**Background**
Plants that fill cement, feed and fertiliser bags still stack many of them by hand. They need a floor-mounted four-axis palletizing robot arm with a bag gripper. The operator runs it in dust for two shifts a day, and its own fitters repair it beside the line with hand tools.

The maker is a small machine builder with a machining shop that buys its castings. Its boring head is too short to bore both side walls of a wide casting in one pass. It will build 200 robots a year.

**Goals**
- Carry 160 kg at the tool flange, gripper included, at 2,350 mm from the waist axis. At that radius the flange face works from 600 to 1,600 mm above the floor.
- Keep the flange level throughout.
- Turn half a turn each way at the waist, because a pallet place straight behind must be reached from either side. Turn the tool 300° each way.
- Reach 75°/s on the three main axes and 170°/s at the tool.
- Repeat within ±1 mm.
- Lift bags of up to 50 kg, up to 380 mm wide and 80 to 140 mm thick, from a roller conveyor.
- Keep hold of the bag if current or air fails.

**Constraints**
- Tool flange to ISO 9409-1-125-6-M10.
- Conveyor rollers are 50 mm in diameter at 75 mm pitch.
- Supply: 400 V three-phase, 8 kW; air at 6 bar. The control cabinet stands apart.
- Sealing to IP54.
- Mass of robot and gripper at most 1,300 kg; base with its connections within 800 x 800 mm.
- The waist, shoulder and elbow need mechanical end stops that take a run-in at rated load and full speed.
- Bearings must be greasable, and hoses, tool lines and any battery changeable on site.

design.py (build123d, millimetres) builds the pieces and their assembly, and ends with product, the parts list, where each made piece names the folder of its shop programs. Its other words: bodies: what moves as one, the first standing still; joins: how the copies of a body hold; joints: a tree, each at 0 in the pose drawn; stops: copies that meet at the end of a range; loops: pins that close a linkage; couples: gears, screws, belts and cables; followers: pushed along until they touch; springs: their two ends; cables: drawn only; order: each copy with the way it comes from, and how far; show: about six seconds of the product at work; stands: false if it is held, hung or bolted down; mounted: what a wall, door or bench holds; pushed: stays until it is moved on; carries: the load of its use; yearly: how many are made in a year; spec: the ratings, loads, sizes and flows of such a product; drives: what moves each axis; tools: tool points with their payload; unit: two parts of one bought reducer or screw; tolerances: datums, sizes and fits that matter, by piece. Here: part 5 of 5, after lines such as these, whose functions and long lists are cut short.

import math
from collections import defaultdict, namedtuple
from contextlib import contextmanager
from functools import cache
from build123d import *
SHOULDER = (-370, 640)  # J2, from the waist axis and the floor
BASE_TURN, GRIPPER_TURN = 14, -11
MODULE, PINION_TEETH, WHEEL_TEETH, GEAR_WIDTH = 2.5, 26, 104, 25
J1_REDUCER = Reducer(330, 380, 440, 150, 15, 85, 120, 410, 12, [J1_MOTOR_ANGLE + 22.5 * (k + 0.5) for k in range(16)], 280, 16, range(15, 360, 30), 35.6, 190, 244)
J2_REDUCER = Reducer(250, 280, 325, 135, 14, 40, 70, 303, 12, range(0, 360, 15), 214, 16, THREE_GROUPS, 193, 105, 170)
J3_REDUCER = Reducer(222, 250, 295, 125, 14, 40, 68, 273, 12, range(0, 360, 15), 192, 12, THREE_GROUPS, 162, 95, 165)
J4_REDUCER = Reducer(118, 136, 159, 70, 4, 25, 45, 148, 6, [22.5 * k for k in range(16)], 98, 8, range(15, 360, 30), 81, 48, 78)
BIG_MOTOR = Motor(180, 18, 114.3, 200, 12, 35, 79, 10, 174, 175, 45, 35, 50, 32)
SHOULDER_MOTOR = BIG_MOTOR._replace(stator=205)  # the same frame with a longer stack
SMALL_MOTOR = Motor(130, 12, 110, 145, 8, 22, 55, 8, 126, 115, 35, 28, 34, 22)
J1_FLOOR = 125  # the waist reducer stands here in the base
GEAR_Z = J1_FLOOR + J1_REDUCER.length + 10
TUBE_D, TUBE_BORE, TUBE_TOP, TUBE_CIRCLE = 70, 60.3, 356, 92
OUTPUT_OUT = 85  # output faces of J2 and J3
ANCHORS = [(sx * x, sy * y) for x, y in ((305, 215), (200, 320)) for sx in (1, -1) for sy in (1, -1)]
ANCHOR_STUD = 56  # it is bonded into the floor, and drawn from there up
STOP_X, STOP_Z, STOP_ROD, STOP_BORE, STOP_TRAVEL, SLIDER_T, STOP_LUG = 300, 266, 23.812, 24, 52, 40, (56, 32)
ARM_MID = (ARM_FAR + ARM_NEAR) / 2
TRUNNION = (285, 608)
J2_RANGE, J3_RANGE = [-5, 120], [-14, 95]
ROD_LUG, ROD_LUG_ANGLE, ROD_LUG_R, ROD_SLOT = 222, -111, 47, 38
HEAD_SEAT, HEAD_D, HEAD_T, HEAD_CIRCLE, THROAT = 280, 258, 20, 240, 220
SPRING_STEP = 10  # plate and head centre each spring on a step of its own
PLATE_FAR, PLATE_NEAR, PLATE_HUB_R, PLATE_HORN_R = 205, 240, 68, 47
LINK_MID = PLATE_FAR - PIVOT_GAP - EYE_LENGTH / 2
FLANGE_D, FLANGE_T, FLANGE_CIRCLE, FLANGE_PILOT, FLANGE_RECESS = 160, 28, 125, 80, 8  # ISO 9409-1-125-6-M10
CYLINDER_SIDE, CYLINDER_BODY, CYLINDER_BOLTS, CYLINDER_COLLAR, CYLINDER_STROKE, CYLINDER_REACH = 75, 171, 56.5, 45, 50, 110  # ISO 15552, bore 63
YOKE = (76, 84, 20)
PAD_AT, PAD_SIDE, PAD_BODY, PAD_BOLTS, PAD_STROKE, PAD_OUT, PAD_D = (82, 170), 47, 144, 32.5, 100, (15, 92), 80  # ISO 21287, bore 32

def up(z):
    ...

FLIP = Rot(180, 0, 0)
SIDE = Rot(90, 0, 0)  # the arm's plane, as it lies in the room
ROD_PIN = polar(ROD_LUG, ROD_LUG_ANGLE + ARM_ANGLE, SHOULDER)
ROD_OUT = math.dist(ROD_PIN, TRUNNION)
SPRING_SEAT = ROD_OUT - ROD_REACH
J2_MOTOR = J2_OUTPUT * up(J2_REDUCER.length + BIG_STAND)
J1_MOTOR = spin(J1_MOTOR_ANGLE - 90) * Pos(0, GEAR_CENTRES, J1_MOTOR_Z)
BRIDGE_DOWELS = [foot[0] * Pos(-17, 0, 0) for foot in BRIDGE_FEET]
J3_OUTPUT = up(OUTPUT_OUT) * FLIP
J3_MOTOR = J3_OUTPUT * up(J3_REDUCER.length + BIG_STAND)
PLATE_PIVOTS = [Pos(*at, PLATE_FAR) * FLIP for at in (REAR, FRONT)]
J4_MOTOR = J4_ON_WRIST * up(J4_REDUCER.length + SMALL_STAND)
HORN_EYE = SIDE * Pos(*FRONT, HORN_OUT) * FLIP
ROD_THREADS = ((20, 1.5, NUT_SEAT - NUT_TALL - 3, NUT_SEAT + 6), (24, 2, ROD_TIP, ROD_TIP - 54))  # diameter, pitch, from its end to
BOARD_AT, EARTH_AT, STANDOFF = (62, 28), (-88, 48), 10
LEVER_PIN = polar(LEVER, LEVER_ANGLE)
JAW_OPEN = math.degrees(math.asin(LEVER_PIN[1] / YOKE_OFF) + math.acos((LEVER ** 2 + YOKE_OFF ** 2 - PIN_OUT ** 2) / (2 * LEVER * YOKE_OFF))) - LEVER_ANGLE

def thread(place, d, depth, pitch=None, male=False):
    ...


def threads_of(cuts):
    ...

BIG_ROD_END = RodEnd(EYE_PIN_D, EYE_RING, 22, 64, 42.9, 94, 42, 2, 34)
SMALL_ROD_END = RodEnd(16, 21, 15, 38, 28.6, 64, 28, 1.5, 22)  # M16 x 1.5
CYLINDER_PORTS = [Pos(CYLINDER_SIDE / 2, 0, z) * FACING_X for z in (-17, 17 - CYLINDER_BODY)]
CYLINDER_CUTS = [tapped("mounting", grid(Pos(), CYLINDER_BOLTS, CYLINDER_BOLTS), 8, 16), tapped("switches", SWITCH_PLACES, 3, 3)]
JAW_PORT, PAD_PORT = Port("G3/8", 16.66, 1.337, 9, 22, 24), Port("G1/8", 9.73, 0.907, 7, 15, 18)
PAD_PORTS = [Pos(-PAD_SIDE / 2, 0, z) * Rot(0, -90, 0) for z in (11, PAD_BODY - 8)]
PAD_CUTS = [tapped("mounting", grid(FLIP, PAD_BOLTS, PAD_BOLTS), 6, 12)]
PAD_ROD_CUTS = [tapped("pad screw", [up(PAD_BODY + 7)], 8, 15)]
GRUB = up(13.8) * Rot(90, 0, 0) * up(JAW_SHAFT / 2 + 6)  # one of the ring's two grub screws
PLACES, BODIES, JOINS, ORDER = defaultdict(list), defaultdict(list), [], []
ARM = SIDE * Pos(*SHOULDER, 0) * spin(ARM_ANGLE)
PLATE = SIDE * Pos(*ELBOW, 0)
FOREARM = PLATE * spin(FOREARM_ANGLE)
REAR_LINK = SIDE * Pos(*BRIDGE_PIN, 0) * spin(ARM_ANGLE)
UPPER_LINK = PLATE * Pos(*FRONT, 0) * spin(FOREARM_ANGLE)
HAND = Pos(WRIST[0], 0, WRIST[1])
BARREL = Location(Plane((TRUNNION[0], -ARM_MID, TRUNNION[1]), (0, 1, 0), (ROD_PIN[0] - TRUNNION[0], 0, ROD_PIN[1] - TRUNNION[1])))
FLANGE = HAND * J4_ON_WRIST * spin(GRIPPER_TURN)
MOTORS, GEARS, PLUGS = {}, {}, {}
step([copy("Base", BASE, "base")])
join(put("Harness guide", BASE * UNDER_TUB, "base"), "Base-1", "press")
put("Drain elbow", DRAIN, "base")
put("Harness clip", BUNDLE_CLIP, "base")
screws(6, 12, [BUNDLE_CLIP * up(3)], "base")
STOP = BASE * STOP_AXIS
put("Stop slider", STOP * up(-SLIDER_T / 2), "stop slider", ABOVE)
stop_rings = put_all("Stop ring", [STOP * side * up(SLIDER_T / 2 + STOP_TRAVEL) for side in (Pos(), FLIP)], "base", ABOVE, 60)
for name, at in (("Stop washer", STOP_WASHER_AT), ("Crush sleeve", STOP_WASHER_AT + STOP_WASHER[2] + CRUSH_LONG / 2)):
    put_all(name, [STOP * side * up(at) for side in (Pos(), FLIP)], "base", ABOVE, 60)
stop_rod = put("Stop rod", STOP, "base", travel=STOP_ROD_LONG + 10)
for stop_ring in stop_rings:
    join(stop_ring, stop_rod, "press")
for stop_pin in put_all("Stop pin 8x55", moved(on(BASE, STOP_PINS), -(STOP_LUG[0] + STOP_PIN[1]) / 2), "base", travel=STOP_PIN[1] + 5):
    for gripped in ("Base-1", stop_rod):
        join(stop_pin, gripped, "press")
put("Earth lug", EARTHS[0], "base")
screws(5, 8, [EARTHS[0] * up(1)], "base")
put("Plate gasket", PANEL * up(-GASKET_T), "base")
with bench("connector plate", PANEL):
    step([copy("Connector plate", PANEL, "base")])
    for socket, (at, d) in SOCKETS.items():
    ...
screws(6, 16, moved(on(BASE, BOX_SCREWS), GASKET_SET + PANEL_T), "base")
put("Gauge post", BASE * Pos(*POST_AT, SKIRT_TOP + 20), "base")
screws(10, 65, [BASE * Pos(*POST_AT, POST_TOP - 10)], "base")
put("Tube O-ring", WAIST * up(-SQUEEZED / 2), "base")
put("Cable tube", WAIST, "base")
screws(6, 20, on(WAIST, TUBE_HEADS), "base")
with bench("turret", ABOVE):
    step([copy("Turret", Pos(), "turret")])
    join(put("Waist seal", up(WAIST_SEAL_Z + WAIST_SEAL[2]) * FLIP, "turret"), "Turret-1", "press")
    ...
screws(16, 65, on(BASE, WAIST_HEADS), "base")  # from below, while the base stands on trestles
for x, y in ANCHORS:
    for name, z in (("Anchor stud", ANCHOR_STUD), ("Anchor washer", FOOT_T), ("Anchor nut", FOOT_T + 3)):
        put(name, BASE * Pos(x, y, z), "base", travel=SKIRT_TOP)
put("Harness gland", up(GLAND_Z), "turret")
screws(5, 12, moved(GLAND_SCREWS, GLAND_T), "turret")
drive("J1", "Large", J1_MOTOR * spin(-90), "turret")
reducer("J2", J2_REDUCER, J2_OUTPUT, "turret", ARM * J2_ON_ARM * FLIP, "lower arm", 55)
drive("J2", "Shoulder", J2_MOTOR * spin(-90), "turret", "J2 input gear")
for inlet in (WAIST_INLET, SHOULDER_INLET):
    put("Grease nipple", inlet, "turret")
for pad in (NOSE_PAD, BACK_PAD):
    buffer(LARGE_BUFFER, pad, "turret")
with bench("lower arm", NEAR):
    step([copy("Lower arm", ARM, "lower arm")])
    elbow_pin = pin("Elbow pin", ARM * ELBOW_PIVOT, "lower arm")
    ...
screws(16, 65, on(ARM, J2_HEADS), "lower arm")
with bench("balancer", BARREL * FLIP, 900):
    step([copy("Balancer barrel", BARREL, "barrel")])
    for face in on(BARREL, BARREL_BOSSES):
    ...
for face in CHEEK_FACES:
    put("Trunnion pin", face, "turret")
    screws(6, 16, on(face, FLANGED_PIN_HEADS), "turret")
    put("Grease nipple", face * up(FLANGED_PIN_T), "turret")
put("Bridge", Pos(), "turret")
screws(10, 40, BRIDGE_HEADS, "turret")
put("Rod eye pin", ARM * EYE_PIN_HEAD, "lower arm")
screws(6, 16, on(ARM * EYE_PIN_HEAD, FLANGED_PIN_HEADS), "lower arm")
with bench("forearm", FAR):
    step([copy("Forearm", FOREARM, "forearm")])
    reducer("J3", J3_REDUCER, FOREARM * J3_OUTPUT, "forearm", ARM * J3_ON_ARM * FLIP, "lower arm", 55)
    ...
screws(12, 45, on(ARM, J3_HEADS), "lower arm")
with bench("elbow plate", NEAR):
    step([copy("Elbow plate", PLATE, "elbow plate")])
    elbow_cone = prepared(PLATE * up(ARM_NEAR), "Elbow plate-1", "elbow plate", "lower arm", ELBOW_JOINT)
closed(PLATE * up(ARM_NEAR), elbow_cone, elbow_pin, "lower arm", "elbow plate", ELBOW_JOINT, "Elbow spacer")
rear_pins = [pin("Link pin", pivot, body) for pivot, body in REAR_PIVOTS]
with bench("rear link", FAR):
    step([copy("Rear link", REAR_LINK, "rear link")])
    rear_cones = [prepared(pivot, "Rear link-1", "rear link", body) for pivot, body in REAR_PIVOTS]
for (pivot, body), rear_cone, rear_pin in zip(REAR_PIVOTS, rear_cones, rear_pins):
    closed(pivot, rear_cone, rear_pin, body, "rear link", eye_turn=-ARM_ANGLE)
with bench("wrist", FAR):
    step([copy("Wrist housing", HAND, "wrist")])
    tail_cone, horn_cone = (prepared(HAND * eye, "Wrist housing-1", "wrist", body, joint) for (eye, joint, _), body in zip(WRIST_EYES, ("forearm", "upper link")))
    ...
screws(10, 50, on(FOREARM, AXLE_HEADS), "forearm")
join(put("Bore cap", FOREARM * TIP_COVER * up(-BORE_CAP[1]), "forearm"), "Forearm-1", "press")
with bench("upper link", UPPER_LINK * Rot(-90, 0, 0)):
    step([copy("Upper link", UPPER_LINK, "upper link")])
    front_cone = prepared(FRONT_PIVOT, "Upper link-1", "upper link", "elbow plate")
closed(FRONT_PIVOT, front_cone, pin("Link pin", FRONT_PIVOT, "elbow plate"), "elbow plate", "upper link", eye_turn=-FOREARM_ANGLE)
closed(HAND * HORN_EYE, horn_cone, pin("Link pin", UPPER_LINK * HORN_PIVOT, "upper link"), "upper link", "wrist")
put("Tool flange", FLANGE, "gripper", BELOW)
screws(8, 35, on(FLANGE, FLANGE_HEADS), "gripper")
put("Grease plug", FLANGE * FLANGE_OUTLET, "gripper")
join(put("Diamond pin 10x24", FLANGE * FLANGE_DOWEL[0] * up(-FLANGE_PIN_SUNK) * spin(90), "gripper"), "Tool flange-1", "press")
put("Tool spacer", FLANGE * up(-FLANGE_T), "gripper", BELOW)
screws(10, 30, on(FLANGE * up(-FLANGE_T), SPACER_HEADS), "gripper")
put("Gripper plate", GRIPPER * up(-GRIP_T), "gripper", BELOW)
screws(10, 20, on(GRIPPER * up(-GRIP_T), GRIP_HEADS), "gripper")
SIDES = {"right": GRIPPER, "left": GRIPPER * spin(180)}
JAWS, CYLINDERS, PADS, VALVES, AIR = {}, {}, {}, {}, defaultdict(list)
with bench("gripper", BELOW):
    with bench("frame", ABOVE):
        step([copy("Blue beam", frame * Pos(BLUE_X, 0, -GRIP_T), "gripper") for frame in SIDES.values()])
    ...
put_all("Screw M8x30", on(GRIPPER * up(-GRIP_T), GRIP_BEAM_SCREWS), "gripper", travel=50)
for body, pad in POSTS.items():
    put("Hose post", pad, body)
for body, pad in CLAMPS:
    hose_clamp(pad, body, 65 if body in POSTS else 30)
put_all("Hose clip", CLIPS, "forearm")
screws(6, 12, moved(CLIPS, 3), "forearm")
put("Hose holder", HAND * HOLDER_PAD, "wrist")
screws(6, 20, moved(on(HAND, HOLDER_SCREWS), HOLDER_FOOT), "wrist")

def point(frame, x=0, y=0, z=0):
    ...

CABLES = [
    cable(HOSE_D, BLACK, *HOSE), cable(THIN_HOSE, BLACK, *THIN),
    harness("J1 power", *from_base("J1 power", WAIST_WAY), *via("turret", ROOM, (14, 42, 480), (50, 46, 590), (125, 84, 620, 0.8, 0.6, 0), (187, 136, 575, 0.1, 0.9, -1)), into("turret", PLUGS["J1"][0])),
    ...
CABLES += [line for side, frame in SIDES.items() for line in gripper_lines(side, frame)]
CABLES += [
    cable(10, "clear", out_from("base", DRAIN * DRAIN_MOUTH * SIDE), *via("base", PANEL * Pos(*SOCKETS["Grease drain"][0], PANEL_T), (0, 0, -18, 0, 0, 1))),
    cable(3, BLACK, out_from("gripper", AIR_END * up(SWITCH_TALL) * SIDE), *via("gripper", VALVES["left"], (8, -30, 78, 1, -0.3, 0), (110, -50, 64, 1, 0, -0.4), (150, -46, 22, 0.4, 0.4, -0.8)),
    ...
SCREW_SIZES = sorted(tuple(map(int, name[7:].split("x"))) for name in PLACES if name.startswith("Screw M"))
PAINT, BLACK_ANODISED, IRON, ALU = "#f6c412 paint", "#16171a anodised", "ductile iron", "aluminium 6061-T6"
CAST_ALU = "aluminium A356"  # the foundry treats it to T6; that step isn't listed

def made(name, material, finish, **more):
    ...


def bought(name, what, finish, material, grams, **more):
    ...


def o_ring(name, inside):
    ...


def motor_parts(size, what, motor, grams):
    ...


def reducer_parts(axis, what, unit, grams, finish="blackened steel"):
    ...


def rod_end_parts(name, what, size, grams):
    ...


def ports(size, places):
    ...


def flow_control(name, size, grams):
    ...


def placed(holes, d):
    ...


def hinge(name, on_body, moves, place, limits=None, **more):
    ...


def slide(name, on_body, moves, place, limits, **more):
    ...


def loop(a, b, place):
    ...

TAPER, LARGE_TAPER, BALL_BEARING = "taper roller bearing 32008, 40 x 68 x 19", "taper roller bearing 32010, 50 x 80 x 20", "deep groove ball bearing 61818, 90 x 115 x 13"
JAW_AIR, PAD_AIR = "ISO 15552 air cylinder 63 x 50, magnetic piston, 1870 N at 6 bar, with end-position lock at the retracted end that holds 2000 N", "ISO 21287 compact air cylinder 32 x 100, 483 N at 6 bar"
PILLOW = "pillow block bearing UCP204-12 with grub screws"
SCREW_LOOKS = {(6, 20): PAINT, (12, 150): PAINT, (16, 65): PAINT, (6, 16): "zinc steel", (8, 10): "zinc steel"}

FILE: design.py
LUG_NEAREST = math.dist(SHOULDER, TRUNNION) - ROD_LUG

product = {
    "name": "Four-axis palletizing robot, 160 kg, with bag gripper",
    "yearly": 200,
    "pieces": {
        **made("Base", IRON, "#11142b paint"), **made("Turret", IRON, PAINT), **made("Bridge", IRON, PAINT), **made("Lower arm", IRON, PAINT),
        **made("Forearm", CAST_ALU, PAINT), **made("Elbow plate", CAST_ALU, PAINT), **made("Rear link", CAST_ALU, PAINT), **made("Upper link", CAST_ALU, PAINT),
        **made("Wrist housing", CAST_ALU, PAINT), **made("Balancer barrel", IRON, PAINT, inside="black paint"),
        **made("Link pin", "alloy steel 42CrMo4", PAINT), **made("Elbow pin", "alloy steel 42CrMo4", "blackened steel"), **made("Wrist pin", "alloy steel 42CrMo4", PAINT),
        **made("Elbow spacer", "steel C45", "steel"), **made("Wrist spacer", "steel C45", "steel"), **made("End washer", "steel C45", "blackened steel"), **made("Pivot cap", "steel C45", PAINT),
        **made("Large end washer", "steel C45", "blackened steel"), **made("Large pivot cap", "steel C45", PAINT), **made("Rod eye spacer", "steel C45", "steel"),
        **made("Stop slider", "steel C45", "blackened steel"), **made("Stop rod", "alloy steel 42CrMo4", "blackened steel"), **made("Crush sleeve", "mild steel S235", "blackened steel"),
        **made("Harness guide", "acetal (POM)", "black plastic"),
        **made("Cable tube", "steel C45", "blackened steel"), **made("Centre gear", "case-hardening steel 16MnCr5", "steel"), **made("Pinion", "case-hardening steel 16MnCr5", "steel"),
        **made("Trunnion pin", "alloy steel 42CrMo4", "blackened steel"), **made("Rod eye pin", "alloy steel 42CrMo4", "blackened steel"),
        **made("Trunnion bush", "phosphor bronze", "bronze"), **made("Rod guide", "phosphor bronze", "bronze"), **made("Balancer head", "steel C45", "blackened steel"),
        **made("Spring plate", "steel C45", "blackened steel"),
        **made("Balancer rod", "alloy steel 42CrMo4", "chrome", threads=[{"male": True, "d": d, "pitch": p, "from": (0, 0, a), "to": (0, 0, b)} for d, p, a, b in ROD_THREADS]),
        **made("Outer spring", "spring steel", "black paint"), **made("Inner spring", "spring steel", "black paint"),
        **made("Gauge post", "steel C45", "zinc steel"), **made("Hose post", ALU, "anodised aluminium"),
        **made("Clamp foot", ALU, BLACK_ANODISED), **made("Clamp cap", ALU, BLACK_ANODISED), **made("Line block", ALU, BLACK_ANODISED),
        **made("Connector plate", "mild steel S235", "#11142b paint"), **made("Barrel cover", "mild steel S235", PAINT), **made("Type plate", "aluminium 5052-H32", BLACK_ANODISED),
        **made("Battery board", "FR4", "green"), **made("Plate gasket", "rubber NBR", "black rubber"),
        **made("Tool flange", "steel C45", "blackened steel"), **made("Tool spacer", "steel C45", "blackened steel"),
        **made("Gripper plate", ALU, "aluminium"), **made("Blue beam", ALU, "#58b4e6 paint"), **made("End beam", ALU, "aluminium"), **made("Middle beam", ALU, "aluminium"),
        **made("Cylinder yoke", "steel C45", "zinc steel"), **made("Jaw bracket", ALU, "#e8538c paint"), **made("Jaw lever", "steel C45", "zinc steel"), **made("Jaw shaft", "alloy steel 42CrMo4", "steel"),
        **made("Finger bar", ALU, "aluminium"), **made("Finger bank", "structural steel S355", "#35373f paint"), **made("Press pad", ALU, "aluminium"),
        **motor_parts("Large", "AC servo motor 400 V 4.5 kW, 28.6 N m at 1500 rpm, 3000 rpm at most, 180 flange, with shaft seal, 24 V spring brake and absolute encoder", BIG_MOTOR, (14500, 5500, 4000, 500)),
        **motor_parts("Shoulder", "AC servo motor 400 V 5.5 kW, 35 N m at 1500 rpm, 3000 rpm at most, 180 flange, with shaft seal, 24 V spring brake and absolute encoder", SHOULDER_MOTOR, (17500, 6800, 4000, 500)),
        **motor_parts("Small", "AC servo motor 400 V 1.5 kW, 7.2 N m at 2000 rpm, 3000 rpm at most, 130 flange, with shaft seal, 24 V spring brake and absolute encoder", SMALL_MOTOR, (4600, 1700, 1400, 300)),
        **reducer_parts("J1", "hollow cycloidal reducer size 320C, ratio 35.6, 3136 N m", J1_REDUCER, (29000, 46000, 4500)),
        **reducer_parts("J2", "cycloidal reducer size 500N, ratio 193, 4900 N m", J2_REDUCER, (15000, 41000, 750)),
        **reducer_parts("J3", "cycloidal reducer size 380N, ratio 162, 3724 N m", J3_REDUCER, (12000, 31000, 750)),
        **reducer_parts("J4", "cycloidal reducer size 42N, ratio 81, 412 N m", J4_REDUCER, (2100, 4000, 250), PAINT),
        **bought("Taper bearing outer ring", TAPER, "ground steel", "bearing steel 100Cr6", 89), **bought("Taper bearing inner ring", TAPER, "ground steel", "bearing steel 100Cr6", 181),
        **bought("Large taper bearing outer ring", LARGE_TAPER, "ground steel", "bearing steel 100Cr6", 120), **bought("Large taper bearing inner ring", LARGE_TAPER, "ground steel", "bearing steel 100Cr6", 260),
        **bought("Ball bearing outer ring", BALL_BEARING, "ground steel", "bearing steel 100Cr6", 130), **bought("Ball bearing inner ring", BALL_BEARING, "ground steel", "bearing steel 100Cr6", 150),
        **bought("Pivot seal", "rotary shaft seal 45 x 60 x 7, single lip without spring, NBR", "black rubber", "rubber NBR", 15), **bought("Waist seal", "rotary shaft seal 70 x 90 x 10, type A, NBR", "black rubber", "rubber NBR", 38),
        **bought("Large pivot seal", "rotary shaft seal 55 x 72 x 7, single lip without spring, NBR", "black rubber", "rubber NBR", 21), **bought("Rod wiper", "metal-cased rod wiper 25.4 x 35 x 6, polyurethane", "black rubber", "TPU", 7),
        **bought("Bore cap", "end cover 90 x 8, NBR on a steel cup", PAINT, "rubber NBR", 65), **bought("Head cover", "end cover 110 x 10, NBR on a steel cup", "black rubber", "rubber NBR", 105),
        **rod_end_parts("Balancer rod end", "heavy rod end with sealed self-aligning roller bearing and grease nipple, female M24 x 2, bore 25, 24 kN", BIG_ROD_END, (560, 150)), **rod_end_parts("Jaw rod end", "rod end with grease nipple, female M16 x 1.5, bore 16", SMALL_ROD_END, (175, 45)),
        **bought("Buffer", "polyurethane stop buffer 34 x 58 x 25", "black rubber", "TPU", 55), **bought("Large buffer", "polyurethane stop buffer 56 x 80 x 40, 90 Shore A", "black rubber", "TPU", 200),
        **bought("Linkage switch", "inductive safety switch 24 V 0.1 A for all metals, two channels, 4 mm range, with 2 m lead and M8 plug", "black plastic", "plastic", 45),
        **bought("Hose holder", "conduit end holder for 28 mm hose, with rubber cable star", "black plastic", "PA6-GF30", 45), **bought("Harness gland", "flanged split cable gland 54, with foam insert", "black plastic", "PA6", 90),
        **bought("Stop ring", "polyurethane buffer ring 24 x 44 x 10", "black rubber", "TPU", 13), **bought("Harness clip", "rubber-lined P-clip 50", "zinc steel", "steel", 40),
        **bought("Hose clip", "rubber-lined P-clip 28", "zinc steel", "steel", 25), **bought("Line clip", "rubber-lined P-clip 16", "zinc steel", "steel", 16),
        **bought("Shim", "bearing shim 61 x 68 x 0.5, steel", "steel", "steel", 3), **bought("Large shim", "bearing shim 73 x 80 x 0.5, steel", "steel", "steel", 3),
        **bought("Yoke bush", "wrapped composite bush 10 x 12 x 15", "steel", "steel", 4),
        **o_ring("Tube", TUBE_D), **bought("Grease plug", "taper screw plug DIN906 M14x1.5, steel, hexagon socket 7", "zinc steel", "steel", 9, threads=[thread(Pos(), 14, 10, male=True)]),
        **bought("Drain elbow", "swivelling elbow M14 x 1.5 for 10 mm tube", "brass", "brass", 55, threads=[thread(Pos(), 14, 9, male=True)]),
        **bought("Grease drain", "flange bulkhead fitting for 10 mm tube, with screw plug", "brass", "brass", 60),
        **bought("Tool air coupling", "bulkhead quick coupling M14 x 1.5 for 8 mm tube, 10 bar, with its plug", "black plastic", "brass", 35, threads=[thread(Pos(), 14, 10, male=True)]),
        **bought("Tool cable coupling", "keyed bulkhead connector M14 x 1.5, 5 poles, 60 V 4 A, with its plug", "black plastic", "plastic", 25, threads=[thread(Pos(), 14, 10, male=True)]),
        **bought("Grease nipple", "grease nipple DIN 71412 A M6", "zinc steel", "steel", 3, threads=[thread(Pos(), 6, 5.5, male=True)]),
        **bought("Power socket", "flange socket 42, 24 poles, 500 V, 25 A and 50 A for 5 s, keyed, with cable clamp", "aluminium", "aluminium", 140), **bought("Signal socket", "flange socket 28, 37 poles, 50 V 3 A, keyed, with cable clamp", "aluminium", "aluminium", 70),
        **bought("Air coupling", "flange air coupling for 8 mm tube, 10 bar, with non-return valve", "brass", "brass", 60), **bought("Earth lug", "crimp ring terminal M5, toothed, 4 mm2", "tin", "copper", 2),
        **bought("Battery holder", "panel battery holder with screw cap, fuse and lead, and its 3.6 V 8.5 Ah primary C cell", "black plastic", "plastic", 90),
        **bought("Standoff", "hexagon standoff M3 x 10, male and female", "brass", "brass", 2, threads=[thread(Pos(), 3, 5, male=True), thread(up(STANDOFF), 3, 7)]),
        **bought("Jaw cylinder", JAW_AIR, "anodised aluminium", "aluminium", 1700, threads=threads_of(CYLINDER_CUTS) + ports(JAW_PORT, CYLINDER_PORTS)),
        **bought("Jaw piston", JAW_AIR, "chrome", "steel", 620, threads=[thread(up(69), 16, 32, 1.5, True)]),
        **bought("Pad cylinder", PAD_AIR, "aluminium", "aluminium", 459, threads=threads_of(PAD_CUTS) + ports(PAD_PORT, PAD_PORTS)), **bought("Pad piston", PAD_AIR, "stainless steel", "stainless steel", 118, threads=threads_of(PAD_ROD_CUTS)),
        **flow_control("Jaw", JAW_PORT, 70), **flow_control("Pad", PAD_PORT, 22),
        **bought("Non-return valve", "plug-in non-return valve for 8 mm tube, 10 bar", "black plastic", "plastic", 9), **bought("Pressure switch", "plug-in pressure switch 24 V, 8 mm stem, set to 5 bar", "black plastic", "plastic", 12),
        **bought("Reed switch", "cylinder reed switch 24 V 0.1 A", "black plastic", "plastic", 8), **bought("Solenoid valve", "pneumatic solenoid valve 5/2, 24 V DC 2.5 W, two coils at one end, detented spool, with twin push-in fittings and silencers", "black plastic", "aluminium", 160),
        **bought("Sensor box", "sensor and actuator box 24 V 2 A, four M8 ports, bus in and out", "black plastic", "plastic", 45),
        **bought("Pillow block", PILLOW, "grey paint", "cast iron", 540), **bought("Pillow block ring", PILLOW, "steel", "bearing steel 100Cr6", 90, threads=[thread(GRUB, 6, 6)]),
        "Grub screw": {"bought": "ISO4026 M6x6"},
        **{f"Thin nut M{m}": {"bought": f"thin nut ISO 8675 M{m} x {p}", "finish": "zinc steel", "material": "steel", "threads": [thread(up(m / 2), m, m / 2, p)]} for m, p in ((16, 1.5), (24, 2))},
        **bought("Shoulder screw 16x25", "shoulder screw ISO 7379 16 x 25, M12, with locking patch", "blackened steel", "steel", 90, threads=[thread(up(-25), 12, 18, male=True)]),
        **bought("Shoulder screw 10x30", "shoulder screw ISO 7379 10 x 30, M8, with locking patch", "blackened steel", "steel", 32, threads=[thread(up(-30), 8, 13, male=True)]),
        "Anchor stud": {"bought": "bonded floor anchor, stud M20", "finish": "zinc steel", "material": "steel", "threads": [thread(Pos(), 20, ANCHOR_STUD, 2.5, True)]},
        "Anchor nut": {"bought": "ISO4032 M20", "finish": "zinc steel"}, "Nut M12": {"bought": "ISO4032 M12", "finish": "blackened steel"}, "Anchor washer": {"bought": "ISO7089 M20", "finish": "zinc steel"},
        "Locking nut": {"bought": "ISO10511 M20x1.5", "finish": "zinc steel"}, "Washer M10": {"bought": "ISO7089 M10", "finish": "zinc steel"}, "Stop washer": {"bought": "ISO7089 M24", "finish": "blackened steel"},
        "Dowel 6x20": {"bought": "ISO2338 6x20"},
        **bought("Diamond pin 6x20", "diamond dowel pin 6 x 20, hardened and ground, shank p6, head 5.96 x 8", "ground steel", "steel", 4),
        **bought("Diamond pin 10x24", "diamond dowel pin 10 x 24, hardened and ground, shank p6, head 9.96 x 13", "ground steel", "steel", 11),
        **bought("Cross pin 6x35", "dowel pin ISO 8734 6 m6 x 35, type A, through-hardened and ground", "ground steel", "bearing steel 100Cr6", 8),
        **bought("Stop pin 8x55", "slotted spring pin ISO 8752 8 x 55, heavy duty", "blackened steel", "spring steel", 13),
        **bought("Locking assembly", "keyless locking assembly (clamping set) 19.05 x 47, eight M6 tightened to 8 N m for 120 N m", "steel", "steel", 220),
        # All screws are tightened to torque and set with thread locker, those of the reducers grade 12.9; the locker isn't listed as a join
        **{f"Countersunk screw {size}": {"bought": f"ISO10642 {size}", "finish": "zinc steel"} for size in ("M6x25", "M10x25")},
        **{f"Screw M{m}x{length}": {"bought": f"ISO4762 M{m}x{length}", "finish": SCREW_LOOKS.get((m, length), "blackened steel")} for m, length in SCREW_SIZES},
    },
    "bodies": dict(BODIES),
    "joins": JOINS,
    # J2 leans back 35 degrees, which leaves its buffer its stroke before the lower arm meets the rear link's eye; the elbow opens from 36 to 145 degrees. Both have a buffer just past each end.
    # The controller also keeps the tool inside the 2350 mm radius and off base and floor, and J2 - J3 between -30 and 90, which the linkage switch
    # and the buffer on the forearm's tip back up; here only the passive joints have such a limit
    "joints": [
        hinge("J1", "base", "turret", up(J1_FLOOR), [BASE_TURN - 180, BASE_TURN + 180]),
        slide("J1 stop", "base", "stop slider", STOP, [-STOP_TRAVEL, STOP_TRAVEL]),
        hinge("centre gear", "turret", "centre gear", up(GEAR_Z)),
        hinge("J1 rotor", "turret", "J1 rotor", J1_MOTOR),
        hinge("J2", "turret", "lower arm", ARM * up(OUTPUT_OUT), J2_RANGE, after={"J3": 22}),
        hinge("J2 rotor", "turret", "J2 rotor", J2_MOTOR * FLIP),
        hinge("barrel", "turret", "barrel", SIDE * Pos(*TRUNNION, ARM_MID), [-40, 4]),
        slide("rod", "barrel", "rod", BARREL * up(HEAD_SEAT), [LUG_NEAREST - ROD_OUT - 1, 92]),
        hinge("J3", "lower arm", "forearm", FOREARM * J3_OUTPUT, J3_RANGE, after={"J2": 65}),
        hinge("J3 rotor", "forearm", "J3 rotor", FOREARM * J3_MOTOR),
        hinge("elbow plate", "lower arm", "elbow plate", PLATE * up(PLATE_FAR), [-end for end in J2_RANGE[::-1]]),
        hinge("rear link", "turret", "rear link", REAR_LINK * up(LINK_MID), J2_RANGE),
        hinge("wrist pivot", "forearm", "wrist", HAND * SIDE, [-100, 30]),
        hinge("upper link", "elbow plate", "upper link", UPPER_LINK * up(LINK_MID), [-30, 100]),
        hinge("J4", "wrist", "gripper", FLANGE, [-360 - GRIPPER_TURN, 360 - GRIPPER_TURN]),
        hinge("J4 rotor", "wrist", "J4 rotor", HAND * J4_MOTOR),
        *[joint for side, out in zip(SIDES, PAD_OUT) for joint in (
            hinge(f"{side} jaw", "gripper", f"{side} jaw", JAWS[side], [0, JAW_OPEN]),
            hinge(f"{side} cylinder", "gripper", f"{side} cylinder", CYLINDERS[side] * up(YOKE[2] / 2) * SIDE, [-8, 8]),
            slide(f"{side} piston", f"{side} cylinder", f"{side} piston", CYLINDERS[side], [0, CYLINDER_STROKE]),
            slide(f"{side} pad", "gripper", f"{side} pad", PADS[side], [-out, PAD_STROKE - out]))]],
    "followers": [{"joint": "J1 stop", "between": ["Stop slider-1", "Turret-1"], "pushed": True}],
    "stops": [{"joint": "J1 stop", "at": side * STOP_TRAVEL, "between": ["Stop slider-1", f"Stop ring-{k}"]} for k, side in ((1, 1), (2, -1))],

    "loops": [loop("rear link", "elbow plate", PLATE * PLATE_PIVOTS[0]), loop("upper link", "wrist", HAND * HORN_EYE), loop("rod", "lower arm", SIDE * Pos(*ROD_PIN, ARM_MID)),
              *[loop(f"{side} piston", f"{side} jaw", JAWS[side] * Pos(*LEVER_PIN, 0)) for side in SIDES]],
    "couples": [
        {"follows": "centre gear", "drive": "J1", "ratio": J1_REDUCER.ratio, "between": ["J1 reducer input-1", "J1 reducer shaft-1"], "unit": True},
        {"follows": "J1 rotor", "drive": "centre gear", "ratio": -WHEEL_TEETH / PINION_TEETH, "between": ["Pinion-1", "Centre gear-1"]},
        *[{"follows": f"{axis} rotor", "drive": axis, "ratio": sign * unit.ratio, "between": [GEARS[axis], f"{axis} reducer shaft-1"], "unit": True}
          for axis, unit, sign in (("J2", J2_REDUCER, 1), ("J3", J3_REDUCER, -1), ("J4", J4_REDUCER, 1))]],
    "springs": [{"copy": f"{name} spring-1", "from": ["rod", tuple(point(BARREL, z=SPRING_SEAT + seat_z))], "to": ["barrel", tuple(point(BARREL, z=HEAD_SEAT - seat_z))]} for name, seat_z in (("Outer", 0), ("Inner", SPRING_STEP))],
    # Rated: the motor's torque times the ratio at 80%, or the reducer's rating if that is less; peak: 2.5 times as much. With 160 kg on the flange J3 holds
    # 2400 N m at most. J2 would hold 4800, and the balancer brings that to 4000 at most; over a cycle to the outer rows, with J1 swinging at full speed,
    # J2 gives 3500 N m rms and 5300 at its highest. The cylinders: pulling (rated) and pushing (peak) at 6 bar. J1's servo driver limits it to 75 degrees a second, for its stop.
    "drives": [
        *[{"joint": axis, "by": MOTORS[axis][:2], "rated": rated, "peak": peak, "speed": speed, "brake": True}
          for axis, rated, peak, speed in (("J1", 3100, 7800, 75), ("J2", 4900, 12250, 85), ("J3", 3700, 9300, 85), ("J4", 410, 1030, 195))],
        *[{"joint": f"{side} piston", "by": [f"Jaw cylinder-{k}", f"Jaw piston-{k}"], "rated": 1680, "peak": 1870, "speed": 150} for k, side in enumerate(SIDES, 1)],
        *[{"joint": f"{side} pad", "by": [f"Pad cylinder-{k}", f"Pad piston-{k}"], "rated": 415, "peak": 483, "speed": 300} for k, side in enumerate(SIDES, 1)]],
    "tools": [{"on": "Tool flange-1", "at": tuple(point(FLANGE, z=-FLANGE_T)), "payload_kg": 160}],  # the gripper is part of it
    # Supply rails, all from the cabinet through the plate on the base:
    #   400 V three-phase from four servo drivers, cut by the stop circuit's two contactors: J1 and J3 16 A rated and 40 A peak, J2 19 A and 48 A, on 4 x 4 mm2; J4 5 A and 15 A on 4 x 1 mm2
    #   24 V 5 A: four brakes (1 A each, own outputs, two cores in each motor's power cable), two valves (two coils of 0.1 A each), four reed switches and a pressure switch (inputs) on the tool cable
    #     the linkage switch, on a cable of its own: its two outputs go to the stop circuit's safety relay, which cuts the drives and closes the brakes
    #   5 V 1 A from the drivers' encoder inputs, on one screened cable for each encoder; 3.6 V 0.2 mA from the battery, through the board, in the same cables
    #   air at 6 bar on an 8 mm tube, through a non-return valve on the gripper, to both valves: one works the two jaws, the other the two pads.
    #     Without current or supply both stay as they are, and the end locks keep the jaws shut even if a tube is pulled; under 5 bar the pressure switch stops the cycle
    #   earth: a core in each motor's power cable, and a wire each to the base and the plate
    # Each harness cable is drawn as one, with its cores inside; the battery's leads as pairs
    "cables": CABLES,
    "order": ORDER,
    # The bridge's dowel holes are placed closely enough for the diamond pin; cross pin holes are finished through both pieces at assembly
    "tolerances": {
        "Turret": placed(BRIDGE_DOWELS, 6), "Bridge": placed([place * FLIP for place in BRIDGE_DOWELS], 6),
        "together": [["Base", "Stop rod"], ["Jaw lever", "Jaw shaft"]]},
    "show": [
        {"move": {"J2": 62, "J3": 8, "right piston": CYLINDER_STROKE, "left piston": CYLINDER_STROKE, "left pad": -90}, "seconds": 1.4},
        {"move": {"right piston": 0, "left piston": 0, "right pad": 45, "left pad": -32}, "seconds": 0.5},
        {"move": {"J2": 25, "J3": 22}, "seconds": 0.8},
        {"move": {"J1": 100, "J2": 52, "J3": 78, "J4": -90}, "seconds": 1.7},
        {"move": {"J2": 53, "J3": 66}, "seconds": 0.5},
        {"move": {"right piston": CYLINDER_STROKE, "left piston": CYLINDER_STROKE, "right pad": 0, "left pad": -77}, "seconds": 0.4},
        {"move": {"J1": 0, "J2": 0, "J3": 0, "J4": 0, "right piston": 0, "left piston": 0, "left pad": 0}, "seconds": 1.7}],
    "carries": [{"on": ["Tool flange-1"], "newtons": 1570}, {"on": ["Finger bank-1", "Finger bank-2"], "newtons": 500}],  # the rated load, and a 50 kg bag
    "stands": False,
    "mounted": ["Base-1", *[f"Anchor stud-{k}" for k in range(1, len(ANCHORS) + 1)]],
    "spec": {"grams": 1150000, "volts": 400, "watts": 8000, "ip": 54, "mates": [["Tool flange-1", "PCD 125"]]},
}
